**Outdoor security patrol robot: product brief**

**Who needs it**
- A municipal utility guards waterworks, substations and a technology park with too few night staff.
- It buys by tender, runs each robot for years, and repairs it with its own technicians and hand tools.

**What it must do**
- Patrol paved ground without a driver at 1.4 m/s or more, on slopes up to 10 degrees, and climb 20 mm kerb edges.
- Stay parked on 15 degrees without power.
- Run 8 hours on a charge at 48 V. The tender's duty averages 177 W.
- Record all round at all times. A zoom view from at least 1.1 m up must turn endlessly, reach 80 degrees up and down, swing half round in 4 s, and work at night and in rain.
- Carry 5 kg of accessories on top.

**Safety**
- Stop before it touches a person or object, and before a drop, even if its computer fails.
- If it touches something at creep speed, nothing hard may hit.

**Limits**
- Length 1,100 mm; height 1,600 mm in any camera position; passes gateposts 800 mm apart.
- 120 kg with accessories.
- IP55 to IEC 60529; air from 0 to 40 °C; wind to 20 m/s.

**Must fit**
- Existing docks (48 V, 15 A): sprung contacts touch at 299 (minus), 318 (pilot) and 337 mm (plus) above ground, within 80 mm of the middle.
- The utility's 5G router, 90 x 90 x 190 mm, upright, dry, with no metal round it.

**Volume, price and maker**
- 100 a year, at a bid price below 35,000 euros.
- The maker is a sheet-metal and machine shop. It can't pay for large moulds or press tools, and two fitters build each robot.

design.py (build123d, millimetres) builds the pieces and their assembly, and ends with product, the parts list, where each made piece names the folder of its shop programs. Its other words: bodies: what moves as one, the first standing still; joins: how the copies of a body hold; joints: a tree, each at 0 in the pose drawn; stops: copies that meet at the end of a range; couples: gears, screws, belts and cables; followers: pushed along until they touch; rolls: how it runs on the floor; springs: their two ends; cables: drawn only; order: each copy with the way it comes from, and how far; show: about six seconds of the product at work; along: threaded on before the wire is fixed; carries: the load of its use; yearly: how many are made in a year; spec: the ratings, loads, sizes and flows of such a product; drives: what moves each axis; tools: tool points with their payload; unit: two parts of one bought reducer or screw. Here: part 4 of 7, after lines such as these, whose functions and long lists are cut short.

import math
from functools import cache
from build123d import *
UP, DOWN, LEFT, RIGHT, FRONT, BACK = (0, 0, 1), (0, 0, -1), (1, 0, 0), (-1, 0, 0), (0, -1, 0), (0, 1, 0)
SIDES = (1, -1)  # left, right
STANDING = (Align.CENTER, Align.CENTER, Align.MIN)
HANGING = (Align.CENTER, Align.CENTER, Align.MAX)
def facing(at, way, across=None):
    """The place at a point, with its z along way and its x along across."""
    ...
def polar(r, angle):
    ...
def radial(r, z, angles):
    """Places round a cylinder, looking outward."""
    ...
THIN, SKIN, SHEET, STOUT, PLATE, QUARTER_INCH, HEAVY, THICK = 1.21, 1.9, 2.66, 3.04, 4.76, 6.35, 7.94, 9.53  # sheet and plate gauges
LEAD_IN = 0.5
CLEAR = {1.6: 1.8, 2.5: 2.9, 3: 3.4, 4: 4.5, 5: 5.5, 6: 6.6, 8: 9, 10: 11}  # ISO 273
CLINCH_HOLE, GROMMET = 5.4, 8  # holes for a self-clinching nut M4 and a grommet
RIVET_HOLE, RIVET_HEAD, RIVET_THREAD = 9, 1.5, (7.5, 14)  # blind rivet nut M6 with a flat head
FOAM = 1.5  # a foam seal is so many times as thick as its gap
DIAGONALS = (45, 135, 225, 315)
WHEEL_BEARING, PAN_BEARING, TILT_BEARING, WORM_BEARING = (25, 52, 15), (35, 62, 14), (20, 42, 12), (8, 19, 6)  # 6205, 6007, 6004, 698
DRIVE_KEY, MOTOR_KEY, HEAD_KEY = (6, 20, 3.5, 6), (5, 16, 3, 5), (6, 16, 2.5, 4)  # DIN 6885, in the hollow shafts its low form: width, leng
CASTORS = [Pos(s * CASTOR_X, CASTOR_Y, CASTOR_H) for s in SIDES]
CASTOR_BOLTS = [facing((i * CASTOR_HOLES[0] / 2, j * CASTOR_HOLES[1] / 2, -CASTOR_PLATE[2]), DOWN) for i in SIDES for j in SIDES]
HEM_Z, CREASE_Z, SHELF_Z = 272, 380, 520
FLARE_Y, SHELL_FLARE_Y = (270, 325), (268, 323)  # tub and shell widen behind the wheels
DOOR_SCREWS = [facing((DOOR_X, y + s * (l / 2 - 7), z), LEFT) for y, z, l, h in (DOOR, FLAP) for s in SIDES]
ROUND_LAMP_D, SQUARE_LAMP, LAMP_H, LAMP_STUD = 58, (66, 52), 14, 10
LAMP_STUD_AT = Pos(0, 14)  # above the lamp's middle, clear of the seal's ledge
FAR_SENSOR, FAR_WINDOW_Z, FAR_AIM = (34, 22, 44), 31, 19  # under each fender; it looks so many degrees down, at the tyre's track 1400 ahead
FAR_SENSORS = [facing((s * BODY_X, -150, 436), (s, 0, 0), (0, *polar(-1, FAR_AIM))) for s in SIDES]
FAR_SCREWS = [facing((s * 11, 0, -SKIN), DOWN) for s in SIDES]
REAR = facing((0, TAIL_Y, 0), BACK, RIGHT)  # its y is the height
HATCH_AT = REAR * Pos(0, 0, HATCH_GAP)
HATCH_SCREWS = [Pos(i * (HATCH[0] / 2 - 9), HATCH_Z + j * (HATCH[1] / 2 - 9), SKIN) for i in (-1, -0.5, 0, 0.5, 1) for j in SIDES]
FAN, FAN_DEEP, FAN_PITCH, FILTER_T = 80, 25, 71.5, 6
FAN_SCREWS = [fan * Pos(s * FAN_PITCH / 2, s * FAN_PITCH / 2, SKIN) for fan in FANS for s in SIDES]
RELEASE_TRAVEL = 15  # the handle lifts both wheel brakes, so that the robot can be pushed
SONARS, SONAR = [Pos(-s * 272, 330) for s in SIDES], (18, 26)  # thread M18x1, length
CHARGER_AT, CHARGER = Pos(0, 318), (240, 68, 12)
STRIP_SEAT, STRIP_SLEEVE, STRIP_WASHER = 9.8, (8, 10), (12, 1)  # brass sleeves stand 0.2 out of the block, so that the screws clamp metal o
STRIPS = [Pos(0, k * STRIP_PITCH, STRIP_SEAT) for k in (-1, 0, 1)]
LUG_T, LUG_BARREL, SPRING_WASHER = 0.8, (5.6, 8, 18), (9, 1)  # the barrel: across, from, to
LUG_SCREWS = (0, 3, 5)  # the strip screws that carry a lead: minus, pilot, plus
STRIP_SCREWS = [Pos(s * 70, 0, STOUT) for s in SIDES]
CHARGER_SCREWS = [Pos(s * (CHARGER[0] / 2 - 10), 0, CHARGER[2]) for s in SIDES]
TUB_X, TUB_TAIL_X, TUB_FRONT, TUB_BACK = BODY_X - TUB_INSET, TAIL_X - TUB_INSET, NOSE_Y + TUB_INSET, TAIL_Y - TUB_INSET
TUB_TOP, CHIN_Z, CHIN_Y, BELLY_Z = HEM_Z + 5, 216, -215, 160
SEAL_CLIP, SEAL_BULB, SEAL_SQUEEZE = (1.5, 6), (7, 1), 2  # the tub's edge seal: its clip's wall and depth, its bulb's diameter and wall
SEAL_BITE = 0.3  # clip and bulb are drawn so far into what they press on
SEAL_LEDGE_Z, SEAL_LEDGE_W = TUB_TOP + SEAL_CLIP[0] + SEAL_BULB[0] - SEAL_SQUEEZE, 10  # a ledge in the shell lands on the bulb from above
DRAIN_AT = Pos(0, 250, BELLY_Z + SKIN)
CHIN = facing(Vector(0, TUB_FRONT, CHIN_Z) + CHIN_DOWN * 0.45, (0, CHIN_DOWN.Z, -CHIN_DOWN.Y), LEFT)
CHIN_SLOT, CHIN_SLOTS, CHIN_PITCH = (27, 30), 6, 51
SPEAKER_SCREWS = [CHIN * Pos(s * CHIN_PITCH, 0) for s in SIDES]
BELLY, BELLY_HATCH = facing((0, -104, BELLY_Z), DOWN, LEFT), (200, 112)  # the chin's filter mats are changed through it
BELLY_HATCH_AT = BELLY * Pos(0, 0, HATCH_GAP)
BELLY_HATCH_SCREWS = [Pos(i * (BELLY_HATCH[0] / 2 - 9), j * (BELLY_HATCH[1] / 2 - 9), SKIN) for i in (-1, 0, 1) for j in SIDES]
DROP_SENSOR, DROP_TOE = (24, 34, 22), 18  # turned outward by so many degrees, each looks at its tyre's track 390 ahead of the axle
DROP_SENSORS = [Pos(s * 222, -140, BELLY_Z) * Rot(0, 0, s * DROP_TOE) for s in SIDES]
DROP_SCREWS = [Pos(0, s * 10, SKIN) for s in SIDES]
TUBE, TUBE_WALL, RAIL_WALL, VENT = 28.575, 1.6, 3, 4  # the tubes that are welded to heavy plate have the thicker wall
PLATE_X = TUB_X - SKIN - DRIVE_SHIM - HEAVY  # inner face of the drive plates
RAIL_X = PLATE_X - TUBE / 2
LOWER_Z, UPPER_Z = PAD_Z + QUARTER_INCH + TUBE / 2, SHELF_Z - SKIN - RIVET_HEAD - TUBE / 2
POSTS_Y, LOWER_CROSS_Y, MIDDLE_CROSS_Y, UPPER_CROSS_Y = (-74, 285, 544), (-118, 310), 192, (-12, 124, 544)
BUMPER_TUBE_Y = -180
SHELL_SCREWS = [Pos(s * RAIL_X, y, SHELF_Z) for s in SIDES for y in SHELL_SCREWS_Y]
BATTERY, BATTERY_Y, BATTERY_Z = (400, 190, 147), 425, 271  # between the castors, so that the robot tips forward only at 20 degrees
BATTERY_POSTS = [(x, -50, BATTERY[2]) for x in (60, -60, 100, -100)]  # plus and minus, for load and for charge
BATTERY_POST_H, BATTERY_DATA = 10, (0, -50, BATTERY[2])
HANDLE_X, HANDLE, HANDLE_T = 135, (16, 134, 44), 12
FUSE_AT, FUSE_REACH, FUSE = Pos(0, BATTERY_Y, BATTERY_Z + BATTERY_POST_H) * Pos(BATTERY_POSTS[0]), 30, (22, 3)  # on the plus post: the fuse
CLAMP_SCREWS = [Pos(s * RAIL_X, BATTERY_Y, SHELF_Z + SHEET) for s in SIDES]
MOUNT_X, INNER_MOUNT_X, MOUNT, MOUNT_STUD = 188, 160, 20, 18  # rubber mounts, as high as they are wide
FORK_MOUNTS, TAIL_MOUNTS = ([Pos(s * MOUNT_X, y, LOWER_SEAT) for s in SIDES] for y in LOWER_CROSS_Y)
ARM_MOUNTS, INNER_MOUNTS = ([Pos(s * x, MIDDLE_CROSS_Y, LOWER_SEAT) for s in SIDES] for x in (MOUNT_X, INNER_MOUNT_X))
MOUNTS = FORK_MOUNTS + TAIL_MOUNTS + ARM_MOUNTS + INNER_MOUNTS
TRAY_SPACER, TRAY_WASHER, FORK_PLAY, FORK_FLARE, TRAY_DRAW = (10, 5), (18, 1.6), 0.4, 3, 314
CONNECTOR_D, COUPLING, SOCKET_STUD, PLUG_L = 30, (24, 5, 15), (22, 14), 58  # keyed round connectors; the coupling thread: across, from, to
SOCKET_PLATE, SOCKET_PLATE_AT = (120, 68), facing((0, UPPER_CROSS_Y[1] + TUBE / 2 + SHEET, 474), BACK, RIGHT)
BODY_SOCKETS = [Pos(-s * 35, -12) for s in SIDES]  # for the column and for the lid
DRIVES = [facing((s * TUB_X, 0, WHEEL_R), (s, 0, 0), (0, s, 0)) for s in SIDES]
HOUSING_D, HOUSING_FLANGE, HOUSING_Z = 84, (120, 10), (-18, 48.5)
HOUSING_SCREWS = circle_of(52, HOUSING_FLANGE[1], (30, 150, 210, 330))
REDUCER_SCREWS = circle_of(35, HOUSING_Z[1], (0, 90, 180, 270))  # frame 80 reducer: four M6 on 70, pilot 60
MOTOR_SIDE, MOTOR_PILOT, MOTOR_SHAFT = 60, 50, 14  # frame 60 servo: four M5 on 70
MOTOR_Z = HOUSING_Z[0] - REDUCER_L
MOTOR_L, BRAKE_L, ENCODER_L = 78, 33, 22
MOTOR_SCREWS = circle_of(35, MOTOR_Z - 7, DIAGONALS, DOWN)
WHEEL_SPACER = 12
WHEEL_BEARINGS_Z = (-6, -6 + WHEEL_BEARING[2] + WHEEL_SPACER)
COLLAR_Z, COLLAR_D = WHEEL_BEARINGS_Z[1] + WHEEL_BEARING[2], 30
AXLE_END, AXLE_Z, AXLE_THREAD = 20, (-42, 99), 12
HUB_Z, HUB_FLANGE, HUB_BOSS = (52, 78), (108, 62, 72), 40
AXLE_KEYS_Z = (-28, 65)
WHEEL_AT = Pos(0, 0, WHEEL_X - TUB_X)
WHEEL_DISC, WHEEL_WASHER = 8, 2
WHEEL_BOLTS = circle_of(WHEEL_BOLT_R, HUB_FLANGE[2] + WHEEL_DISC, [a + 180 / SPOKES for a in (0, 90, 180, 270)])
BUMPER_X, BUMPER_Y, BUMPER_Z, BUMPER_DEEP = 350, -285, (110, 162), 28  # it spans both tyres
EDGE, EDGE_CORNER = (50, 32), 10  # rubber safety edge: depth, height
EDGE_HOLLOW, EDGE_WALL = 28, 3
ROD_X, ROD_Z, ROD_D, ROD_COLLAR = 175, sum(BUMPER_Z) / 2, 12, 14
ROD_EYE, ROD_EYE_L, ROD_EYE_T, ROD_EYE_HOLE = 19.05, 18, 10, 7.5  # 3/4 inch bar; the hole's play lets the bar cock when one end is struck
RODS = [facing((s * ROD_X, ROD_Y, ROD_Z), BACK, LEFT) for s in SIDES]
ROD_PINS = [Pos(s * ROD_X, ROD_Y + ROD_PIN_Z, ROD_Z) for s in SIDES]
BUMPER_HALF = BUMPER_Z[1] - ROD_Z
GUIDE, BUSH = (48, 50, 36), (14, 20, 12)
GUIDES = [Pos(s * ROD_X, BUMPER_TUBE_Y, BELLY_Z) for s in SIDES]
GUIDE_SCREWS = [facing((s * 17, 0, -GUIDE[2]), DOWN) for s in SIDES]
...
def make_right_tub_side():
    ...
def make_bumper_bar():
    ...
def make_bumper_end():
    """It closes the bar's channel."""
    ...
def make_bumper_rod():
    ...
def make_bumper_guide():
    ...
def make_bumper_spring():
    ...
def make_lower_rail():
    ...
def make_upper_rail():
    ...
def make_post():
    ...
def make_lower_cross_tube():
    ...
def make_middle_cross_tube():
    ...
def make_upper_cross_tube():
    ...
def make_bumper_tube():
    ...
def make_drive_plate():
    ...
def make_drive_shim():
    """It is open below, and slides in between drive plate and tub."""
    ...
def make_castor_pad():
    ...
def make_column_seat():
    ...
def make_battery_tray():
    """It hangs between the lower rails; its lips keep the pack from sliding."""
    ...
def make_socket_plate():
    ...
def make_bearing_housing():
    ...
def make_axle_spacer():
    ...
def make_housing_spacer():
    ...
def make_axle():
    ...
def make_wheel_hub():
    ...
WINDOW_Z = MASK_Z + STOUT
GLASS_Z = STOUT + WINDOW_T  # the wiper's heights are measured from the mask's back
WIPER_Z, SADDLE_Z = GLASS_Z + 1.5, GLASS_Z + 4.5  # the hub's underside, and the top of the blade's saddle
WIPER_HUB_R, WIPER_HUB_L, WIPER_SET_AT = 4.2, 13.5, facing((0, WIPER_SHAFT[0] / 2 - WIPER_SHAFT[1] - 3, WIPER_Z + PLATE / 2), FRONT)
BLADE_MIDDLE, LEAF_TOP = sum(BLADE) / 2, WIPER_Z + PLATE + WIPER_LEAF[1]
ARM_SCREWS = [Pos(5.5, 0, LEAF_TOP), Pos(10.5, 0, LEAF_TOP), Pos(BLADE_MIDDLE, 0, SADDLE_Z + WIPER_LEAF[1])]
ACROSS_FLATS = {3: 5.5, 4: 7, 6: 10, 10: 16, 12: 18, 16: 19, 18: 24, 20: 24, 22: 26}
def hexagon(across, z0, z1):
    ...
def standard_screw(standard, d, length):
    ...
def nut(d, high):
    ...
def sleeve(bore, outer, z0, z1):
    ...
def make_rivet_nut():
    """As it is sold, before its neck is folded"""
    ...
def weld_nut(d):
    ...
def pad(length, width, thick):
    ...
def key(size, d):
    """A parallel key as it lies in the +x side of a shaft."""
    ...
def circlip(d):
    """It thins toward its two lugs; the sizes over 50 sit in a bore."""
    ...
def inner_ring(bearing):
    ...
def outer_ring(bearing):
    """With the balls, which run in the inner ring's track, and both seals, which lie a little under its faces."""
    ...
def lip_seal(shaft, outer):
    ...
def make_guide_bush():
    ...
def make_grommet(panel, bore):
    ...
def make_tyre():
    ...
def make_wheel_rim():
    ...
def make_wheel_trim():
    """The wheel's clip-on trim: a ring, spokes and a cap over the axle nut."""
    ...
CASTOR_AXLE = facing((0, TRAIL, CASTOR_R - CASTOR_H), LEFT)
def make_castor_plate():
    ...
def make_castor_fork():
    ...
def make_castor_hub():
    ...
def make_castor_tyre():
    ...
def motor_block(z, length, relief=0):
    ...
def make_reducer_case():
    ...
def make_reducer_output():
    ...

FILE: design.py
def make_reducer_input():
    face = HOUSING_Z[0]
    with BuildPart() as sun:
        revolve(half_section([(0, face - 44.2), (8, face - 44.2), (8, face - 57), (15, face - 57), (15, face - 59.9), (13, face - 59.9), (13, MOTOR_Z + 5), (MOTOR_SHAFT / 2, MOTOR_Z + 5), (MOTOR_SHAFT / 2, MOTOR_Z + 31), (0, MOTOR_Z + 31)]), Axis.Z)
        extrude(Pos(0, 0, MOTOR_Z) * keyed_bore(MOTOR_KEY, MOTOR_SHAFT), amount=31, mode=Mode.SUBTRACT)
    return sun.part


BRAKE_Z, ENCODER_Z = MOTOR_Z - MOTOR_L, MOTOR_Z - MOTOR_L - BRAKE_L
MOTOR_SOCKETS = [(0, MOTOR_SIDE / 2 + 9, z) for z in (BRAKE_Z + 14, ENCODER_Z + 16, ENCODER_Z - 11)]  # power, brake, encoder
BRAKE_RELEASE, BRAKE_RELEASE_L = (0, MOTOR_SIDE / 2 + 5, BRAKE_Z - 4.5), 22  # a Bowden cable goes in at either end, and its lever lifts the armature


def motor_socket(k):
    with BuildPart() as socket:
        with Locations(MOTOR_SOCKETS[k]):
            Box(16, 10, 16, align=(Align.CENTER, Align.MAX, Align.CENTER))
    return socket.part


def make_motor_stator():
    with BuildPart() as stator:
        add([motor_block(MOTOR_Z, 7), motor_block(MOTOR_Z, MOTOR_L, 9.5), motor_socket(0), sleeve(MOTOR_SHAFT, MOTOR_PILOT - 0.02, MOTOR_Z, MOTOR_Z + 3)])
        Hole(MOTOR_SHAFT / 2 + 0.1, -ENCODER_Z)
        with Locations((0, 0, MOTOR_Z - MOTOR_L / 2)):
            Cylinder(16, MOTOR_L - 23.8, mode=Mode.SUBTRACT)
        with Locations(*MOTOR_SCREWS):
            Hole(CLEAR[5] / 2, 7)
    return stator.part


def make_motor_brake():
    with BuildPart() as brake:
        add([motor_block(BRAKE_Z, BRAKE_L, 9.5), motor_socket(1)])
        with Locations(BRAKE_RELEASE):
            Box(BRAKE_RELEASE_L, 10, 8)
        Hole(MOTOR_SHAFT / 2 + 0.1, -ENCODER_Z)
        with Locations((0, 0, BRAKE_Z - 8)):
            Cylinder(24, 4.4, mode=Mode.SUBTRACT)
    return brake.part


def make_motor_encoder():
    with BuildPart() as encoder:
        add([motor_block(ENCODER_Z, ENCODER_L, 9.5), motor_socket(2)])
        with Locations((0, 0, ENCODER_Z)):
            Cylinder(22, ENCODER_L - 6, align=HANGING, mode=Mode.SUBTRACT)
    return encoder.part

def make_motor_rotor():
    """The shaft with its key, its magnets, the brake's disc and the encoder's."""
    with BuildPart() as rotor:
        with Locations((0, 0, MOTOR_Z + 30)):
            Cylinder(MOTOR_SHAFT / 2, MOTOR_L + BRAKE_L + 38, align=HANGING)
        for z, r, thick in ((MOTOR_Z - MOTOR_L / 2, 15.5, MOTOR_L - 24), (BRAKE_Z - 8, 23, 4), (ENCODER_Z - 7, 18, 1)):
            with Locations((0, 0, z)):
                Cylinder(r, thick)
        with Locations((0, 0, MOTOR_Z + 19)):
            add(keyseat(MOTOR_KEY, MOTOR_SHAFT))
    return rotor.part


def make_stepper():
    with BuildPart() as stepper:
        Box(STEPPER_SIDE, STEPPER_SIDE, STEPPER_L, align=HANGING)
        chamfer(stepper.edges().filter_by(Axis.Z), 4.5)
        Cylinder(STEPPER_PILOT / 2, 2, align=STANDING)
        Hole(5.2 / 2, STEPPER_L - 2)
        with Locations((0, 0, -STEPPER_L / 2)):
            Cylinder(13, 24.2, mode=Mode.SUBTRACT)
        with GridLocations(STEPPER_PITCH, STEPPER_PITCH, 2, 2):
            Hole(3 / 2, 4.5)
        with Locations((0, STEPPER_SIDE / 2, 5 - STEPPER_L)):  # socket
            Box(14, 10, 8)
    return stepper.part


def make_stepper_rotor():
    with BuildPart() as rotor:
        Cylinder(5 / 2, STEPPER_L - 3, align=HANGING)
        Cylinder(5 / 2, 4, align=STANDING)
        extrude(d_shaft(5, 5 - PULLEY_FLAT), amount=24)
        with Locations((0, 0, -STEPPER_L / 2)):
            Cylinder(12.8, 24)
    return rotor.part


PULLEYS = [(PULLEY_TEETH[0], 5, 16, 16, 3), (PULLEY_TEETH[1], WORM_BEARING[0], 18, 28, 4)]  # teeth, bore, hub, flanges, set screws
PULLEY_HUB, PULLEY_FACE, BELT_LAND, BELT_BACK, BELT_TOOTH = 7, 7, 0.254, 0.376, 0.75
SET_SCREWS = radial(0, PULLEY_HUB / 2, (0, 90))  # the first bears on the shaft's flat


def pitch_r(teeth):
    return teeth * BELT_PITCH / 2 / math.pi


def make_pulley(teeth, bore, hub, flanges, set_screw):
    with BuildPart() as pulley:
        Cylinder(hub / 2, PULLEY_HUB, align=STANDING)
        with Locations((0, 0, PULLEY_HUB), (0, 0, PULLEY_HUB + PULLEY_FACE + 1)):
            Cylinder(flanges / 2, 1, align=STANDING)
        with BuildSketch(Plane.XY.offset(PULLEY_HUB + 1)):
            Circle(pitch_r(teeth) - BELT_LAND)
            with PolarLocations(pitch_r(teeth) - BELT_LAND, teeth):
                Ellipse(BELT_TOOTH, 0.62, mode=Mode.SUBTRACT)
        extrude(amount=PULLEY_FACE)
        Hole(bore / 2)
        with Locations(*SET_SCREWS):
            Cylinder(set_screw / 2, hub, align=STANDING, mode=Mode.SUBTRACT)
    return pulley.part


def make_belt():
    """The toothed belt round the worm's pulley, at the origin, and the motor's, along x."""
    (small, large), span = [pitch_r(teeth) for teeth in PULLEY_TEETH], BELT_SPAN
    leave = math.degrees(math.acos((large - small) / span))  # where a straight run leaves each pulley
    wrap, run = large * math.radians(180 - leave), span * math.sin(math.radians(leave))

    def tooth(s):
        """The place of the tooth that lies s along the belt from behind the large pulley."""
        straight = min(max(s - wrap, 0), run)
        angle = 180 - math.degrees(min(s, wrap) / large + max(s - wrap - run, 0) / small)
        f = straight / run
        x, y = polar(large + (small - large) * f - BELT_LAND, angle)
        return x + span * f, y, angle

    with BuildPart() as belt:
        for grow, mode in ((BELT_BACK, Mode.ADD), (0.02 - BELT_LAND, Mode.SUBTRACT)):
            (x1, y1), (x2, y2) = polar(small + grow, leave), polar(large + grow, leave)
            with BuildSketch():
                with BuildLine():
                    ThreePointArc((span + x1, y1), (span + small + grow, 0), (span + x1, -y1))
                    Line((span + x1, -y1), (x2, -y2))
                    ThreePointArc((x2, -y2), (-large - grow, 0), (x2, y2))
                    Line((x2, y2), (span + x1, y1))
                make_face()
            extrude(amount=BELT_W / 2, both=True, mode=mode)
        half = [tooth(k * BELT_PITCH) for k in range(BELT_TEETH // 2 + 1)]
        with BuildSketch():
            with Locations(*[Location((x, s * y), s * angle) for k, (x, y, angle) in enumerate(half) for s in SIDES[: 1 + (k > 0)]]):
                Polygon((0.2, 0.55), (-0.3, 0.5), (-0.68, 0.18), (-0.68, -0.18), (-0.3, -0.5), (0.2, -0.55), align=None)
        extrude(amount=BELT_W / 2, both=True)
    return belt.part


def make_zero_sensor():
    with BuildPart() as sensor:
        Box(SENSOR_FORK[0] - 2, 22, 2, align=STANDING)
        with Locations((0, 0, 3)):
            Box(*SENSOR_FORK, 14.5, align=HANGING)
        with Locations((0, 0, -3.5)):
            Box(4, SENSOR_FORK[1], 10, align=HANGING, mode=Mode.SUBTRACT)
        with Locations(*[SENSOR_AT.inverse() * at for at in SENSOR_SCREWS]):
            Hole(CLEAR[2.5] / 2)
    return sensor.part


def make_slip_ring():
    with BuildPart() as stator:
        revolve(half_section([(3.1, 0), (15, 0), (15, 2), (8, 2), (8, 24), (0, 24), (0, 20), (4.5, 20), (4.5, 2), (3.1, 2)]), Axis.Z)
        with Locations((0, 12, 0)):
            Box(30, 10, 10, align=(Align.CENTER, Align.MIN, Align.CENTER), mode=Mode.SUBTRACT)
        with Locations(*SLIP_RING_SCREWS):
            Hole(SLIP_RING_HOLE / 2, 2 * BLOCK_H)
    return stator.part


def make_slip_ring_rotor():
    with BuildPart() as rotor:
        revolve(half_section([(0, -16), (SHAFT_BORE / 2 - 0.1, -16, LEAD_IN), (SHAFT_BORE / 2 - 0.1, -0.1), (3, -0.1), (3, 2.1), (4.3, 2.1), (4.3, 19.8), (0, 19.8)]), Axis.Z)
    return rotor.part


def make_wiper_motor():
    with BuildPart() as motor:
        Box(12, 10, WIPER_MOTOR_L, align=HANGING)
        Cylinder(4 / 2, 0.8, align=STANDING)
        Hole(3.1 / 2, 6)
        with Locations(*[WIPER_AT.inverse() * at for at in WIPER_SCREWS]):
            Hole(1.6 / 2, 4)
    return motor.part


def make_wiper_shaft():
    with BuildPart() as shaft:
        extrude(d_shaft(*WIPER_SHAFT[:2]), amount=WIPER_SHAFT[2])
        add(sleeve(0, WIPER_SHAFT[0], -5.9, 4))
    return shaft.part


# ======== Bought: sensors, lamps and electrics ========

def rounded_block(size, z, corner, edge=0, holes=()):
    """A unit's case standing at height z; holes are its tapped M4 holes from below."""
    with BuildPart() as case:
        with BuildSketch(Plane.XY.offset(z)):
            RectangleRounded(*size[:2], corner)
        extrude(amount=size[2])
        if edge:
            fillet(case.edges().group_by(Axis.Z)[-1], edge)
        for at in holes:
            with Locations((at.position.X, at.position.Y, z)):
                Hole(4 / 2, 8)
    return case.part


@cache
def make_unit(size, sockets):
    """A box of electronics on a flange with two ears, with ribs and a row of sockets on top."""
    width, length, height = size
    with BuildPart() as box:
        Box(width, length, height, align=STANDING)
        Box(min(width, 30), length + 2 * EAR, EAR_T, align=STANDING)
        with Locations(*socket_spots(size, sockets)):
            Box(11, 11, 6, align=STANDING)
        if length > 60 and sockets <= 8:
            with Locations((0, -10, height)):
                with GridLocations(12, 0, int(width / 12), 1):
                    Box(6, length - 20, 8, mode=Mode.SUBTRACT)
        with GridLocations(0, length + EAR, 1, 2):
            Hole(CLEAR[4] / 2, EAR_T)
    return box.part


def make_battery():
    wide, span, high = HANDLE
    with BuildPart() as pack:
        add(rounded_block(BATTERY, 0, 8, 3))
        chamfer(pack.edges().group_by(Axis.Z)[0], 3)
        with Locations(*BATTERY_POSTS, BATTERY_DATA):
            Cylinder(9, BATTERY_POST_H, align=STANDING)
        with Locations(Pos(BATTERY_POSTS[0]) * Pos(0, 0, BATTERY_POST_H)):
            Hole(8 / 2, 12)
        with BuildSketch(*[Plane.YZ.offset(s * HANDLE_X) for s in SIDES]):  # two carrying handles
            with Locations((0, BATTERY[2])):
                RectangleRounded(span, 2 * high, 2 * HANDLE_T)
                RectangleRounded(span - 2 * HANDLE_T, 2 * (high - HANDLE_T), HANDLE_T, mode=Mode.SUBTRACT)
        extrude(amount=wide / 2, both=True)
    return pack.part


def make_main_fuse():
    """A cube fuse on a bar that is screwed to the battery's post."""
    side, bar = FUSE
    with BuildPart() as fuse:
        with BuildSketch():
            with Locations((0, -FUSE_REACH / 2)):
                SlotCenterToCenter(FUSE_REACH, side - 2, rotation=90)
        extrude(amount=bar)
        with Locations((0, -FUSE_REACH)):
            Box(side, side, side, align=STANDING)
        Hole(CLEAR[8] / 2)
    return fuse.part


def make_lidar():
    """It hangs from its base, at z = 0."""
    with BuildPart() as lidar:
        Cylinder(LIDAR_D / 2, LIDAR_CASE_H, align=HANGING)
        fillet(lidar.edges().group_by(Axis.Z)[-1], 1.5)
        with BuildSketch(Plane.XY.offset(-LIDAR_EARS[0])):
            for angle in DIAGONALS[:2]:
                SlotCenterToCenter(2 * LIDAR_EAR_R, LIDAR_EAR_W, rotation=angle)
        extrude(amount=LIDAR_EARS[0] - LIDAR_EARS[1])
        with Locations(LIDAR_OUTLET_AT):
            Box(*LIDAR_OUTLET, align=HANGING)
        with Locations(*LIDAR_SCREWS):
            Hole(CLEAR[4] / 2)
    return lidar.part


def make_lidar_window():
    wide, narrow = LIDAR_WINDOW_D
    with BuildPart() as window:
        revolve(half_section([(0, -LIDAR_H), (narrow / 2, -LIDAR_H, 1), (wide / 2, -LIDAR_CASE_H), (0, -LIDAR_CASE_H)]), Axis.Z)
    return window.part


def make_far_drop_sensor():
    """It stands on its side, and looks along x."""
    with BuildPart() as sensor:
        add(rounded_block(FAR_SENSOR, 0, 3, 2))
        with BuildSketch(Plane.YZ.offset(FAR_SENSOR[0] / 2)):
            with Locations((0, FAR_WINDOW_Z)):
                SlotOverall(18, 10, rotation=90)
        extrude(amount=-1, mode=Mode.SUBTRACT)
        with Locations(*FAR_SCREWS):
            Hole(4 / 2, 12)
    return sensor.part


@cache
def make_socket():
    """A panel socket, with a key in its mouth."""
    (thread_d, start, end), (stud_d, stud_l) = COUPLING, SOCKET_STUD
    with BuildPart() as shell:
        revolve(half_section([(0, -stud_l), (stud_d / 2, -stud_l, 1), (stud_d / 2, 0), (CONNECTOR_D / 2, 0), (CONNECTOR_D / 2, 3), (thread_d / 2, 3), (thread_d / 2, end, LEAD_IN), (0, end)]), Axis.Z)
        with BuildSketch(Plane.XY.offset(end)):
            Circle(thread_d / 2 - 2)
            with Locations((thread_d / 2 - 2, 0)):
                Rectangle(3, 2, mode=Mode.SUBTRACT)
        extrude(amount=start - end, mode=Mode.SUBTRACT)
    return shell.part


@cache
def make_plug():
    """Coupling ring, grip and cable clamp."""
    (thread_d, start, end), r = COUPLING, CONNECTOR_D / 2
    with BuildPart() as shell:
        revolve(half_section([(0, end), (thread_d / 2, end), (thread_d / 2, start, LEAD_IN), (r, start, 1), (r, 24, 1), (r - 2, 24), (r - 2, PLUG_L - 10, 3), (8, PLUG_L - 10), (8, PLUG_L, 1), (0, PLUG_L)]), Axis.Z)
    return shell.part


def make_cable_lug():
    d, start, end = LUG_BARREL
    with BuildPart() as lug:
        with BuildSketch():
            Circle(SPRING_WASHER[0] / 2)
            Rectangle(end, d - 1, align=(Align.MIN, Align.CENTER))
            Circle(4.3 / 2, mode=Mode.SUBTRACT)
        extrude(amount=LUG_T)
        with Locations(facing((start, 0, (d + LUG_T) / 2), LEFT)):
            Cylinder(d / 2, end - start, align=STANDING)
    return lug.part


def make_drain_valve():
    """A grommet that ends in a slit nipple, which lets water out only."""
    with BuildPart() as valve:
        add(make_grommet(SKIN, 4))
        with Locations((0, 0, -SKIN - 1)):
            Cone(1, GROMMET / 2, 8, align=HANGING)
    return valve.part


def lamp_body(face):
    with BuildPart() as lamp:
        extrude(face, amount=LAMP_H - 5)
        with Locations(LAMP_STUD_AT):
            Cylinder(LAMP_STUD / 2, 12, align=HANGING)
    return lamp.part


def lamp_lens(face, spots):
    with BuildPart() as lens:
        with Locations((0, 0, LAMP_H - 5)):
            add(extrude(face, amount=5, mode=Mode.PRIVATE))
        fillet(lens.edges().group_by(Axis.Z)[-1], 3)
        with Locations(*[(x, y, LAMP_H + 4.5) for x, y in spots]):
            Sphere(7.5, mode=Mode.SUBTRACT)
    return lens.part


def make_ring_camera():
    with BuildPart() as camera:
        revolve(half_section([(0, -24), (PORT_THREAD[0] / 2, -24, 1), (PORT_THREAD[0] / 2, 0), (PORT_D / 2, 0), (PORT_D / 2, 3.5, 1), (8, 3.5), (7, 2), (4, 2.8), (0, 3)]), Axis.Z)
        with Locations(PORT_PEG_AT):
            Cylinder(PORT_PEG / 2, PORT_PEG - 0.5, align=HANGING)
    return camera.part


def make_antenna_foot():
    with BuildPart() as socket:
        add([hexagon(27, 0, 10), sleeve(0, 24, 10, 24), sleeve(0, ANTENNA_STUD, -14, 0)])
    return socket.part


def make_antenna_rod():
    r = ANTENNA_D / 2
    with BuildPart() as rod:
        revolve(half_section([(0, 24), (r, 24), (r, ANTENNA_H - 26), (r + 1.5, ANTENNA_H - 26), (r + 1.5, ANTENNA_H, 1.5), (0, ANTENNA_H)]), Axis.Z)
    return rod.part


DOME_RIM = 20


def make_dome_base():
    r = POST_THREAD[0] / 2
    with BuildPart() as base:
        revolve(half_section([(r, 0), (20, 0), (22, 8), (50, 9), (DOME_D / 2 - 1, DOME_RIM - 4), (DOME_D / 2 - 1, DOME_RIM), (r, DOME_RIM)]), Axis.Z)
        with Locations(DOME_LEAD):
            add(sleeve(0, 11, -8, 12))
    return base.part


def make_dome():
    with BuildPart() as dome:
        with BuildSketch(Plane.XZ):
            with Locations((0, DOME_RIM)):
                Ellipse(DOME_D / 2, DOME_H - DOME_RIM)
                Rectangle(DOME_D, DOME_D, align=(Align.MIN, Align.MIN), mode=Mode.INTERSECT)
        revolve(axis=Axis.Z)
    return dome.part


def make_safety_edge():
    deep, high = EDGE
    with BuildPart() as edge:
        with BuildSketch(Plane.YZ) as profile:
            Rectangle(deep, high, align=(Align.MAX, Align.CENTER))
            fillet(profile.vertices().group_by(Axis.X)[0], EDGE_CORNER)
            Rectangle(4, 12, align=(Align.MAX, Align.CENTER), mode=Mode.SUBTRACT)
            with Locations((EDGE_WALL + EDGE_HOLLOW / 2 - deep, 0)):
                RectangleRounded(EDGE_HOLLOW, high - 2 * EDGE_WALL, EDGE_CORNER - EDGE_WALL, mode=Mode.SUBTRACT)
        extrude(amount=BUMPER_X + STOUT, both=True)  # over the bar's ends too
    return edge.part


PLUNGER_AT = facing((0, -LIMIT[1] / 2, ROD_Z - BELLY_Z), FRONT)


def make_limit_switch():
    with BuildPart() as switch:
        Box(*LIMIT, align=HANGING)
        with Locations(PLUNGER_AT):
            Hole(PLUNGER_D / 2 + 0.1, 20)
        with Locations(*LIMIT_SCREWS):
            Hole(4 / 2, 12)
    return switch.part


def make_limit_plunger():
    r = PLUNGER_D / 2
    with BuildPart() as plunger:
        with BuildSketch(Plane.XZ):
            with BuildLine():
                Polyline((0, PLUNGER_L), (0, -10), (r, -10), (r, PLUNGER_L - r))
                RadiusArc((r, PLUNGER_L - r), (0, PLUNGER_L), -r)
            make_face()
        revolve(axis=Axis.Z)
    return plunger.part


def make_drop_sensor():
    """Its window leans 30 degrees down."""
    wide, long, high = DROP_SENSOR
    with BuildPart() as sensor:
        extrude(outline([(-long / 2, 0), (long / 2, 0), (long / 2, -high), (8 - long / 2, -high), (-long / 2, 14 - high)], Plane.YZ), amount=wide / 2, both=True)
        with Locations(*DROP_SCREWS):
            Hole(4 / 2, 12)
    return sensor.part


def make_sonar():
    r, long = SONAR[0] / 2, SONAR[1]
    with BuildPart() as sonar:
        revolve(half_section([(0, -long), (r, -long, 0.5), (r, 0), (r + 3.5, 0), (r + 3.5, 4, 1), (r - 1, 4), (r - 1, 3), (0, 3)]), Axis.Z)
    return sonar.part


def make_head_vent():
    with BuildPart() as vent:
        add([sleeve(0, HEAD_VENT[0], -7, 0), hexagon(16, 0, 6)])
    return vent.part


def make_cover_vent():
    r = ROUTER_VENT_D / 2 - 0.05
    with BuildPart() as vent:
        revolve(half_section([(0, -ROUTER_WALL - 1), (r, -ROUTER_WALL - 1, 0.4), (r, 0), (r + 1, 0), (r + 1, 1.5, 0.5), (0, 1.5)]), Axis.Z)
    return vent.part


def make_speaker():
    with BuildPart() as speaker:
        with BuildSketch():
            RectangleRounded(2 * CHIN_PITCH + 16, 44, 10)
        extrude(amount=-10)
        with BuildSketch():
            SlotOverall(84, 38)
        extrude(amount=-4, mode=Mode.SUBTRACT)
        add(sleeve(0, 32, -22, -10))
        with GridLocations(2 * CHIN_PITCH, 0, 2, 1):
            Hole(4 / 2)
    return speaker.part


def make_fan():
    with BuildPart() as fan:
        with BuildSketch():
            RectangleRounded(FAN, FAN, 4)
            Circle(FAN / 2 - 2, mode=Mode.SUBTRACT)
            with GridLocations(FAN_PITCH, FAN_PITCH, 2, 2):
                Circle(4.3 / 2, mode=Mode.SUBTRACT)
        extrude(amount=-FAN_DEEP)
        with PolarLocations(0, 2):
            Box(FAN - 2, 3, 3, align=HANGING)
        Cylinder(17, 3, align=HANGING)
        with Locations((0, 0, -3)):
            Cylinder(3.1 / 2, 2.1, align=STANDING, mode=Mode.SUBTRACT)
    return fan.part


def make_fan_filter():
    with BuildPart() as mat:
        with BuildSketch():
            RectangleRounded(FAN, FAN, 4)
            with GridLocations(FAN_PITCH, FAN_PITCH, 2, 2):
                Circle(CLEAR[4] / 2, mode=Mode.SUBTRACT)
        extrude(amount=FILTER_T)
    return mat.part


def make_fan_rotor():
    with BuildPart() as rotor:
        add([sleeve(0, 34, 1 - FAN_DEEP, -3.2), sleeve(0, 3, -4, -1)])
        with PolarLocations(25.5, 7):
            with Locations(Pos(0, 0, -14) * Rot(50, 0, 0)):
                Box(21, 18, 1.2)
    return rotor.part


def panel_switch(deep, travel=0):
    with BuildPart() as switch:
        revolve(half_section([(0, -travel), (9.1, -travel), (9.1, 11), (14.75, 11, 1), (14.75, 0), (11, 0), (11, -14), (10.5, -14), (10.5, -deep), (0, -deep)]), Axis.Z)
    return switch.part


def make_stop_button():
    with BuildPart() as button:
        revolve(half_section([(0, 0), (9, 0), (9, 17), (20, 17), (20, 31, 6), (0, 31)]), Axis.Z)
    return button.part


def make_release_handle():
    with BuildPart() as handle:
        add([rounded_block((56, 14, 10), 26, 6, 3), sleeve(0, 18, -RELEASE_TRAVEL, 14), sleeve(0, 10, 14, 26)])
    return handle.part


def make_switch_knob():
    with BuildPart() as knob:
        add([rounded_block((9, 34, 16), 11.1, 4, 2), sleeve(0, 18, 0, 12)])
    return knob.part


def make_reset_key():
    with BuildPart() as barrel:
        add([rounded_block((2.5, 22, 20), 11.1, 1), sleeve(0, 18, 0, 12)])
    return barrel.part


CAMERA_Z = 18


def make_zoom_camera():
    with BuildPart() as camera:
        with Locations((0, SLED_Y[0] + SKIN + CAMERA[1] / 2, CAMERA_Z)):
            Box(*CAMERA)
        revolve(half_section([(0, CAMERA_Z), (LENS_D / 2, CAMERA_Z), (LENS_D / 2, WINDOW_Z - 1), (LENS_D / 2 - 3, WINDOW_Z - 1), (LENS_D / 2 - 5, WINDOW_Z - 5), (0, WINDOW_Z - 3)]), Axis.Z)
        with Locations(*CAMERA_SCREWS):
            Hole(3 / 2, 8)
    return camera.part


def make_camera_window():
    with BuildPart() as window:
        add(sleeve(0, WINDOW_D, WINDOW_Z, WINDOW_Z + WINDOW_T))
        with Locations(WIPER_AT):
            Hole(3.4 / 2, 10)
    return window.part


def make_led_lens():
    high = MASK_Z - 0.5 - LED_BOARD_Z - BOARD_T
    with BuildPart() as lens:
        revolve(half_section([(3.5, 0), (5, 0), (LED_LENS_D / 2, high - 4), (LED_LENS_D / 2, high), (0, high), (0, 3), (3.5, 3)]), Axis.Z)
    return lens.part


def make_cable_clamp():
    with BuildPart() as clamp:
        Box(*CLIP[:2], 1, align=STANDING)
        Box(5, 8, CLIP[2], align=STANDING)
        with Locations(facing((0, 0, CLIP[2] / 2), FRONT)):
            Hole(2.5 / 2)
    return clamp.part


def seal_band(half, z, width, thick):
    """A strip laid flat inside an outline, from the corners of its left half."""
    with BuildPart() as band:
        with BuildSketch(Plane.XY.offset(z)):
            add(outline(mirrored(half)))
            offset(amount=-width, kind=Kind.INTERSECTION, mode=Mode.SUBTRACT)
        extrude(amount=thick)
    return band.part


def make_shelf_seal():
    """It lies under the deck's rims, and along the sides against the rail seals."""
    x = DECK_X - SKIN + 4
    return seal_band([(FACET_X, FACET_Y - 1), (x, DECK_SIDE_Y[0]), (x, DECK_SIDE_Y[1]), CROWN[1]], SHELF_Z, 4, FOAM * DECK_GAP)


def make_rail_seal():
    """It covers a deck rail's outer face; the deck's screws pierce it."""
    with BuildPart() as tape:
        with BuildSketch(Plane.YZ):
            with Locations((DECK_RAIL_Y, SHELF_Z)):
                Rectangle(DECK_RAIL_L, DECK_RAIL[0], align=(Align.CENTER, Align.MIN))
            with Locations(*[(y, DECK_SCREW_Z) for ys in DECK_SCREWS_Y for y in ys]):
                Circle(4 / 2, mode=Mode.SUBTRACT)
        extrude(amount=RAIL_SEAL / 2, both=True)
    return tape.part


def make_tub_seal():
    """Its steel-cored clip grips the tub's edge. The shell's hem passes clear of it; its round bulb is drawn as the ledge flattens it."""
    (clip, deep), (bulb, skin), mid = SEAL_CLIP, SEAL_BULB, SKIN / 2
    high = bulb - SEAL_SQUEEZE + SEAL_BITE
    wide = high + (bulb - high) * math.pi / 2
    lean = mid * math.tan(math.atan2(TUB_TAIL_X - TUB_X, FLARE_Y[1] - FLARE_Y[0]) / 2)
    half = [(TUB_X - mid, TUB_FRONT + mid), (TUB_X - mid, FLARE_Y[0] + lean), (TUB_TAIL_X - mid, FLARE_Y[1] + lean), (TUB_TAIL_X - mid, TUB_BACK - mid)]
    corners = [(x, y, TUB_TOP) for x, y in [(0, TUB_FRONT + mid), *mirrored(half)]]
    with BuildPart() as seal:
        with BuildLine():
            Polyline(*corners, close=True)
        with BuildSketch(Plane(corners[0], x_dir=BACK, z_dir=LEFT)):
            with Locations((0, clip)):
                RectangleRounded(SKIN + 2 * clip, deep + clip, 0.5, align=(Align.CENTER, Align.MAX))
                Rectangle(SKIN + clip, 2 * skin)
            Rectangle(SKIN - SEAL_BITE, deep, align=(Align.CENTER, Align.MAX), mode=Mode.SUBTRACT)
            with Locations((0, clip + high / 2)):
                SlotOverall(wide, high)
                SlotOverall(wide - 2 * skin, high - 2 * skin, mode=Mode.SUBTRACT)
        sweep(transition=Transition.RIGHT)
    return seal.part


def make_seam_seal():
    """It lies on the ledge and runs down its legs to the rails; lid and rims press it. Its three lengths are butted and glued, so that its corners are square."""
    thick, foot, y = FOAM * DECK_GAP, RAIL_TOP - SEAL_BITE, LEDGE_Y[0] + SEAM_SEAL_W
    outer = mirrored([(LEDGE_X + thick, foot), *crown_line(y, LEDGE_X + thick, SKIN + DECK_GAP - thick)])
    inner = mirrored([(LEDGE_X, foot), *crown_line(y, LEDGE_X, SKIN + DECK_GAP)])
    with BuildPart() as seal:
        extrude(outline(outer[::-1] + inner, Plane.XZ.offset(-y)), amount=SEAM_SEAL_W, dir=FRONT)
    return seal.part


def make_column_seal():
    """It fills the gap round the column, and its lip stands above the water on the deck."""
    grip, hole = COLUMN_D / 2 - 0.4, COLUMN_D / 2 + DECK_GAP
    with BuildPart() as seal:
        revolve(half_section([(grip, DECK_Z - 5), (hole, DECK_Z - 5), (hole, DECK_Z), (hole + 3, DECK_Z), (grip + 1.4, DECK_Z + 5), (grip, DECK_Z + 5)]), Axis.Z)
    return seal.part


LIP_Z = GLASS_Z + 2  # the rubber's root


def make_blade_holder():
    with BuildPart() as holder:
        with Locations((BLADE_MIDDLE, 0, LIP_Z)):
            Box(BLADE[1] - BLADE[0], 2.5, 1.2, align=STANDING)
            Box(6, 4, SADDLE_Z - LIP_Z, align=STANDING)
        with Locations(ARM_SCREWS[2]):
            Hole(1.6 / 2)
    return holder.part


def make_wiper_blade():
    """A thin lip, which the arm presses 0.05 flat."""
    tip = GLASS_Z - 0.05
    with BuildPart() as blade:
        extrude(outline(mirrored([(0.15, tip), (0.3, LIP_Z - 0.7), (1, LIP_Z - 0.5), (1, LIP_Z)]), Plane.YZ.offset(BLADE[0])), amount=BLADE[1] - BLADE[0], dir=LEFT)
    return blade.part


# ======== Assembly ========

def set_screws(pulley_at, bore, length):
    return [pulley_at * at * Pos(0, 0, bore / 2 - flat + length) for at, flat in zip(SET_SCREWS, (PULLEY_FLAT, 0))]


def at_z(*heights):
    return [Pos(0, 0, z) for z in heights]


def behind(at, r, d):
    """The place of a nut on the hollow side of a round wall, behind a seat on the outside."""
    return at * Pos(0, 0, math.sqrt(r**2 - (ACROSS_FLATS[d] / 2) ** 2) - math.hypot(at.position.X, at.position.Y)) * TURNED_OVER


TAPE_Z = (SEAL_LEDGE_Z + STOUT, SHELF_Z - SKIN)
ALONG_Y, UPRIGHT, TURNED_OVER = Rot(0, 0, 90), Rot(0, -90, 0), Rot(180, 0, 0)
RAILS = [Pos(s * RAIL_X) for s in SIDES]
PAN_DRIVE, TILT_DRIVE = WORM_DRIVES
LEFT_POD, RIGHT_POD = UPRIGHT_PODS
WIPER = RIGHT_POD * WIPER_AT * Rot(0, 0, WIPER_PARK)
BELT_AT = WORM_AT * Pos(0, 0, PULLEY_X + PULLEY_HUB + 1 + PULLEY_FACE / 2) * Rot(0, 0, 90 - BELT_LEAN)
WORM_TURNED, ROTOR_TURNED = WORM_AT * Rot(0, 0, -BELT_LEAN), STEPPER_AT * Rot(0, 0, 90 - BELT_LEAN + 180 / PULLEY_TEETH[0])
WORM_PULLEY_AT, MOTOR_PULLEY_AT = WORM_TURNED * Pos(0, 0, PULLEY_X), ROTOR_TURNED * Pos(0, 0, PULLEY_X - BLOCK_X[1])
WORM_BEARINGS = [WORM_AT * Pos(0, 0, z) for z in (-BLOCK_X[1], WORM_SPAN)]
INSIDE, DOUBLED = (Pos(0, 0, -t) * TURNED_OVER for t in (SKIN, SKIN + STOUT))  # the inner face of a skin, and of a skin with a plate on it
SHADE_FIXINGS = on([LEFT_POD], SHADE_SCREWS) + on([RIGHT_POD], [facing((-at.position.X, at.position.Y, at.position.Z), RIGHT) for at in SHADE_SCREWS])
BOARD_FIXINGS = [
    *[MAIN_BOARD_AT * Pos(x, y, MAIN_BOARD_RISE + BOARD_T) for x, y in MAIN_BOARD_HOLES],
    *on(WORM_DRIVES, [AXIS_BOARD_AT * Pos(x, y, BOARD_T) for x, y in AXIS_BOARD_HOLES]),
    *[LEFT_POD * Pos(x, y, LED_BOARD_Z + BOARD_T) for x, y in LED_BOARD_HOLES],
]
RIVET_NUTS = [
    *on(SHELL_SCREWS, at_z(-SKIN - RIVET_HEAD)), *on(CLAMP_SCREWS, at_z(-SHEET - SKIN - RIVET_HEAD)), *on(MOUNTS, at_z(-RIVET_HEAD)),
    *on(on(GUIDES, GUIDE_SCREWS), at_z(-GUIDE[2] - SKIN - RIVET_HEAD)),
]
CLINCH_NUTS = [
    *[face * Pos(at.position.X, at.position.Y) * INSIDE for face, places in ((REAR, HATCH_SCREWS + on([CHARGER_AT], CHARGER_SCREWS)), (BELLY, BELLY_HATCH_SCREWS)) for at in places],
    *on(on(DECK_RAILS, RAIL_SCREWS), [Pos(0, 0, -DECK_RAIL[1]) * INSIDE]),
    *on(LOW_LIDAR_FEET, [INSIDE]),
]
ROUTER_GLAND = facing((*tuple((ROUTER_AT * ROUTER_LEAD).position)[:2], DECK_Z - SKIN), DOWN)
HUBS, ROD_SPACER = on(PODS, [HUB_AT]), BUMPER_HALF - STOUT - ROD_EYE_T / 2

RING_SOCKET_AT, HEAD_SOCKET_AT = on([COLUMN], COLUMN_SOCKETS)
COLUMN_SOCKET_AT, LID_SOCKET_AT = on([SOCKET_PLATE_AT], BODY_SOCKETS)
# Behind each charging strip: sleeve, washer, a lug if it has a lead, spring washer, nut. Here z runs forward from the sleeve's end, and x toward the middle.
TERMINALS = [REAR * CHARGER_AT * facing((at.position.X, at.position.Y, STRIP_SEAT - STRIP_SLEEVE[1]), DOWN, (-at.position.X, 0, 0)) for at in on(STRIPS, STRIP_SCREWS)]
LUGS = [TERMINALS[n] * Pos(0, 0, STRIP_WASHER[1]) for n in LUG_SCREWS]
SPRING_WASHERS = [at * Pos(0, 0, STRIP_WASHER[1] + LUG_T * (n in LUG_SCREWS)) for n, at in enumerate(TERMINALS)]
# Screws in metal go in with medium thread locker, which also seals those that pass a skin.
SCREWS = {  # standard, thread, length, places
    "Castor bolt": ("ISO4762", 10, 20, on(CASTORS, CASTOR_BOLTS)),
    "Housing screw": ("ISO4762", 8, 25, on(DRIVES, HOUSING_SCREWS)),
    "Reducer screw": ("ISO4762", 6, 80, on(DRIVES, REDUCER_SCREWS)),
    "Motor screw": ("ISO4762", 5, 16, on(DRIVES, MOTOR_SCREWS)),
    "Wheel bolt": ("ISO4017", 10, 20, on(on(DRIVES, WHEEL_BOLTS), at_z(WHEEL_WASHER))),
    "Guide screw": ("ISO4762", 6, 55, on(GUIDES, GUIDE_SCREWS)),
    "Rod screw": ("ISO7380", 6, 60, on(ROD_PINS, at_z(BUMPER_HALF))),  # a hinge pin: its lock nut is only snugged
    "Belly screw": ("ISO7380", 4, 10, on(LIMITS, LIMIT_SCREWS) + on(DROP_SENSORS, DROP_SCREWS) + SPEAKER_SCREWS),
    "Clamp screw": ("ISO7380", 6, 20, CLAMP_SCREWS),
    "Fuse screw": ("ISO4762", 8, 12, [FUSE_AT * Pos(0, 0, FUSE[1])]),
    "Tray screw": ("ISO7380", 6, 10, on(ARM_MOUNTS + INNER_MOUNTS + TAIL_MOUNTS, at_z(MOUNT + PLATE))),
    "Fork screw": ("ISO7380", 6, 12, on(FORK_MOUNTS, at_z(MOUNT + TRAY_SPACER[1] + TRAY_WASHER[1]))),
    "Unit screw": ("ISO7380", 4, 8, [at for name in UNITS for at in unit_screws(name)]),
    "Board screw": ("ISO7380", 3, 6, BOARD_FIXINGS),
    "Shell screw": ("ISO7380", 6, 20, SHELL_SCREWS),
    "Rail screw": ("ISO7380", 4, 12, on(on(DECK_RAILS, RAIL_SCREWS), at_z(RAIL_WASHER))),
    "Door screw": ("ISO7380", 3, 12, DOOR_SCREWS),
    "Pedestal screw": ("ISO7380", 3, 6, PEDESTAL_SCREWS),
    "Lidar screw": ("ISO7380", 4, 16, on([LIDAR_AT], LIDAR_SCREWS)),
    "Low lidar screw": ("ISO7380", 4, 30, on([LOW_LIDAR_AT], LIDAR_EAR_SEATS)),
    "Cheek screw": ("ISO7380", 4, 10, on(FAR_SENSORS, FAR_SCREWS)),
    "Cap screw": ("TAPPING", 3.9, 13, CAP_SCREWS),
    "Hatch screw": ("ISO7380", 4, 8, on([HATCH_AT], HATCH_SCREWS) + on([BELLY_HATCH_AT], BELLY_HATCH_SCREWS)),
    "Fan screw": ("ISO7380", 4, 40, on([HATCH_AT], FAN_SCREWS)),
    "Block bolt": ("ISO7380", 4, 20, on([REAR * CHARGER_AT], CHARGER_SCREWS)),
    "Strip screw": ("ISO10642", 4, 20, on([REAR * CHARGER_AT], on(STRIPS, STRIP_SCREWS))),
    "Deck screw": ("ISO7380", 4, 8, on(FRONT_DECK_SCREWS + LID_SCREWS, at_z(DECK_WASHER))),
    "Fitting screw": ("ISO7380", 4, 8, on([RECEIVER_AT, *BEACONS], DECK_UNIT_SCREWS)),
    "Post screw": ("ISO4762", 8, 16, [POST_AT * DOUBLED]),
    "Foot screw": ("TAPPING", 3.9, 9.5, on([ROUTER_AT], FOOT_SCREWS)),
    "Cover screw": ("TAPPING", 3.9, 13, on([ROUTER_AT], COVER_SCREWS)),
    "Router screw": ("ISO7380", 4, 10, on([ROUTER_AT], ROUTER_SCREWS)),
    "Foot bolt": ("ISO4762", 8, 20, on([COLUMN], FOOT_BOLTS)),
    "Column screw": ("ISO10642", 5, 10, on([COLUMN], COLUMN_SCREWS)),
    "Ring screw": ("ISO10642", 5, 16, on([COLUMN], RING_SCREWS)),
    "Flange bolt": ("ISO4762", 6, 30, on([COLUMN], FLANGE_BOLTS)),
    "Spindle screw": ("ISO10642", 5, 16, on([COLUMN], SPINDLE_SCREWS)),
    "Side screw": ("ISO10642", 4, 12, on(COVERS, SIDE_SCREWS)),
    "Block screw": ("ISO4762", 4, 45, on(WORM_DRIVES, BLOCK_SCREWS)),
    "Bridge screw": ("ISO7380", 3, 8, on(WORM_DRIVES, BRIDGE_SCREWS)),
    "Keeper screw": ("ISO7380", 3, 6, on(WORM_DRIVES, [KEEPER_AT * Pos(0, 0, ECCENTRIC_PROUD + KEEPER[1])])),
    "Plate screw": ("ISO4762", 4, 12, on(WORM_DRIVES, PLATE_SCREWS)),
    "Stepper screw": ("ISO4762", 3, 8, on(WORM_DRIVES, STEPPER_SCREWS)),
    "Sensor screw": ("ISO7380", 2.5, 5, on(WORM_DRIVES, SENSOR_SCREWS) + on(on([PAN_DRIVE], SLIP_RING_SCREWS), at_z(SLIP_RING_WASHER[2]))),
    "Motor set screw": ("ISO4026", 3, 5, on(WORM_DRIVES, set_screws(MOTOR_PULLEY_AT, 5, 5))),
    "Worm set screw": ("ISO4026", 4, 5, on(WORM_DRIVES, set_screws(WORM_PULLEY_AT, WORM_BEARING[0], 5))),
    "Hub screw": ("ISO10642", 4, 12, on(HUBS, POD_HUB_SCREWS)),
    "Pod lock screw": ("ISO4762", 4, 10, on(HUBS, POD_LOCKS)),
    "Pod screw": ("ISO10642", 3, 16, on(UPRIGHT_PODS, BEZEL_SCREWS + CAP_END_SCREWS)),
    "Shade screw": ("ISO7380", 3, 8, SHADE_FIXINGS),
    "Sled screw": ("ISO7380", 3, 6, on(UPRIGHT_PODS, SLED_SCREWS)),
    "Camera screw": ("ISO7380", 3, 6, on([RIGHT_POD], CAMERA_SCREWS)),
    "Wiper screw": ("ISO4762", 1.6, 3, on([RIGHT_POD], WIPER_SCREWS)),
    "Arm screw": ("ISO4762", 1.6, 2.5, on([WIPER], ARM_SCREWS)),
    "Wiper set screw": ("ISO4026", 2.5, 3, [WIPER * WIPER_SET_AT]),
}

if __name__ == "__main__":
    rail, top_rail, post, cross, top_cross = make_lower_rail(), make_upper_rail(), make_post(), make_lower_cross_tube(), make_upper_cross_tube()
    round_face, square_face = Circle(ROUND_LAMP_D / 2), RectangleRounded(*SQUARE_LAMP, 8)

    def each(places, piece):
        return [place * piece for place in places]

    def screws(name):
        return each(SCREWS[name][3], standard_screw(*SCREWS[name][:3]))

    def equipment(kind):
        return [at * make_unit(size, sockets) for name, (at, size, sockets) in UNITS.items() if name.startswith(kind)]

    assembly = Compound(children=[
        *each(on(RAILS, [Pos(0, 0, LOWER_Z) * ALONG_Y]), rail),  # Lower rail
        *each(on(RAILS, [Pos(0, 0, UPPER_Z) * ALONG_Y]), top_rail),  # Upper rail
        *each(on(RAILS, [Pos(0, y, (LOWER_Z + UPPER_Z) / 2) * ALONG_Y * UPRIGHT for y in POSTS_Y]), post),  # Post
        *each([Pos(0, y, LOWER_Z) for y in LOWER_CROSS_Y], cross),  # Lower cross tube
        Pos(0, MIDDLE_CROSS_Y, LOWER_Z) * make_middle_cross_tube(),  # Middle cross tube-1
        *each([Pos(0, y, UPPER_Z) for y in UPPER_CROSS_Y], top_cross),  # Upper cross tube
        Pos(0, BUMPER_TUBE_Y, BELLY_Z + SKIN + RIVET_HEAD + TUBE / 2) * TURNED_OVER * make_bumper_tube(),  # Bumper tube-1
        *each([Pos(PLATE_X), Pos(-PLATE_X - HEAVY)], make_drive_plate()),  # Drive plate
        *each(DRIVES, make_drive_shim()),  # Drive shim
        *each(on(CASTORS, at_z(SKIN)), make_castor_pad()),  # Castor pad
        COLUMN * Pos(0, 0, SEAT_Z - PLATE) * make_column_seat(),  # Column seat-1
        SOCKET_PLATE_AT * make_socket_plate(),  # Socket plate-1
        *each(on(CASTORS, [Pos(at.position.X, at.position.Y, SKIN + QUARTER_INCH) for at in CASTOR_BOLTS]), weld_nut(10)),  # Castor nut
        *each(on(on([COLUMN], FOOT_BOLTS), [Pos(0, 0, -THICK - PLATE) * TURNED_OVER]), weld_nut(8)),  # Seat nut
        *each(RIVET_NUTS, make_rivet_nut()),  # Rivet nut
        Pos(0, BATTERY_Y) * make_battery_tray(),  # Battery tray-1
        Pos() * make_belly_pan(),  # Belly pan-1
        Pos() * make_left_tub_side(),  # Left tub side-1
        Pos() * make_right_tub_side(),  # Right tub side-1
        CHIN * Pos(0, 0, -SKIN) * make_chin_grille(),  # Chin grille-1
        CHIN * Pos(0, 0, -SKIN - THIN) * make_speaker(),  # Speaker-1
        *each([CHIN * Pos(s * (2 * CHIN_PITCH + 2), 0, -SKIN - THIN) * TURNED_OVER for s in SIDES], pad(90, CHIN_SLOT[1] + 14, 8)),  # Chin filter
        BELLY * make_belly_gasket(),  # Belly gasket-1
        BELLY_HATCH_AT * make_belly_hatch(),  # Belly hatch-1
        *each(DROP_SENSORS, make_drop_sensor()),  # Drop sensor
        DRAIN_AT * make_drain_valve(),  # Drain valve-1
        *each([EDGE_LEAD * Pos(0, 0, SKIN), *on([RIGHT_POD], [facing(SLED_LEAD, FRONT), *on(SLED_PINS, at_z(SLED_FRONT))])], make_grommet(SKIN, 3)),  # Grommet
        facing((0, BUMPER_Y, ROD_Z), FRONT) * make_grommet(STOUT, 5),  # Bumper grommet-1

        *each(CASTORS, make_castor_plate()),  # Castor plate
        *each(CASTORS, make_castor_fork()),  # Castor fork
        *each(on(CASTORS, [CASTOR_AXLE]), make_castor_hub()),  # Castor hub
        *each(on(CASTORS, [CASTOR_AXLE]), make_castor_tyre()),  # Castor tyre
        *screws("Castor bolt"),  # Castor bolt

        *each(DRIVES, make_bearing_housing()),  # Bearing housing
        *each(on(DRIVES, at_z(*WHEEL_BEARINGS_Z)), inner_ring(WHEEL_BEARING)),  # Axle bearing inner
        *each(on(DRIVES, at_z(*WHEEL_BEARINGS_Z)), outer_ring(WHEEL_BEARING)),  # Axle bearing outer
        *each(on(DRIVES, at_z(WHEEL_BEARINGS_Z[1] - WHEEL_SPACER)), make_axle_spacer()),  # Axle spacer
        *each(on(DRIVES, at_z(WHEEL_BEARINGS_Z[1] - WHEEL_SPACER)), make_housing_spacer()),  # Housing spacer
        *each(on(DRIVES, at_z(COLLAR_Z)), circlip(WHEEL_BEARING[1])),  # Housing circlip
        *each(on(DRIVES, [Pos(0, 0, HOUSING_Z[1] - 0.5) * TURNED_OVER]), lip_seal(COLLAR_D, WHEEL_BEARING[1])),  # Axle seal
        *each(DRIVES, make_axle()),  # Axle
        *each(on(DRIVES, [Pos(0, 0, WHEEL_BEARINGS_Z[0]) * TURNED_OVER]), circlip(WHEEL_BEARING[0])),  # Axle circlip
        *each(on(DRIVES, at_z(*AXLE_KEYS_Z)), key(DRIVE_KEY, AXLE_END)),  # Axle key
        *each(DRIVES, make_wheel_hub()),  # Wheel hub
        *each(on(DRIVES, at_z(HUB_Z[1])), sleeve(13, 35, 0, 5)),  # Axle washer
        *each(on(DRIVES, at_z(HUB_Z[1] + 5)), nut(AXLE_THREAD, 14.4)),  # Axle nut
        *each(DRIVES, make_reducer_case()),  # Reducer case
        *each(DRIVES, make_reducer_output()),  # Reducer output
        *each(DRIVES, make_reducer_input()),  # Reducer input
        *each(DRIVES, make_motor_stator()),  # Motor stator
        *each(DRIVES, make_motor_brake()),  # Motor brake
        *each(DRIVES, make_motor_encoder()),  # Motor encoder
        *each(DRIVES, make_motor_rotor()),  # Motor rotor
        *screws("Reducer screw"),  # Reducer screw
        *screws("Motor screw"),  # Motor screw
        *screws("Housing screw"),  # Housing screw
        *each(on(DRIVES, [WHEEL_AT]), make_wheel_rim()),  # Wheel rim
        *each(on(DRIVES, [WHEEL_AT]), make_wheel_trim()),  # Wheel trim
        *each(on(DRIVES, [WHEEL_AT]), make_tyre()),  # Tyre
        *each(on(DRIVES, WHEEL_BOLTS), sleeve(10.5, 20, 0, WHEEL_WASHER)),  # Wheel washer
        *screws("Wheel bolt"),  # Wheel bolt

        Pos() * make_bumper_bar(),  # Bumper bar-1
        *each([Pos(BUMPER_X), Pos(-BUMPER_X - STOUT)], make_bumper_end()),  # Bumper end
        Pos(0, BUMPER_Y, ROD_Z) * make_safety_edge(),  # Safety edge-1
        *each(RODS, make_bumper_rod()),  # Bumper rod
        *each(RODS, make_bumper_spring()),  # Bumper spring
        *each(on(RODS, at_z(ROD_CLIP)), circlip(ROD_D)),  # Rod circlip
        *each(on(ROD_PINS, at_z(ROD_EYE_T / 2, -ROD_EYE_T / 2 - ROD_SPACER)), sleeve(6.4, 12, 0, ROD_SPACER)),  # Rod spacer
        *screws("Rod screw"),  # Rod screw
        *each(on(ROD_PINS, [Pos(0, 0, -BUMPER_HALF) * TURNED_OVER]), nut(6, 7)),  # Rod nut
        *each(GUIDES, make_bumper_guide()),  # Bumper guide
        *each(on(GUIDES, [facing((0, s * GUIDE[1] / 2, ROD_Z - BELLY_Z), (0, s, 0)) for s in (-1, 1)]), make_guide_bush()),  # Guide bush
        *screws("Guide screw"),  # Guide screw
        *each(LIMITS, make_limit_switch()),  # Limit switch
        *each(on(LIMITS, [PLUNGER_AT]), make_limit_plunger()),  # Limit plunger
        *screws("Belly screw"),  # Belly screw

        Pos(0, BATTERY_Y, BATTERY_Z) * make_battery(),  # Battery-1
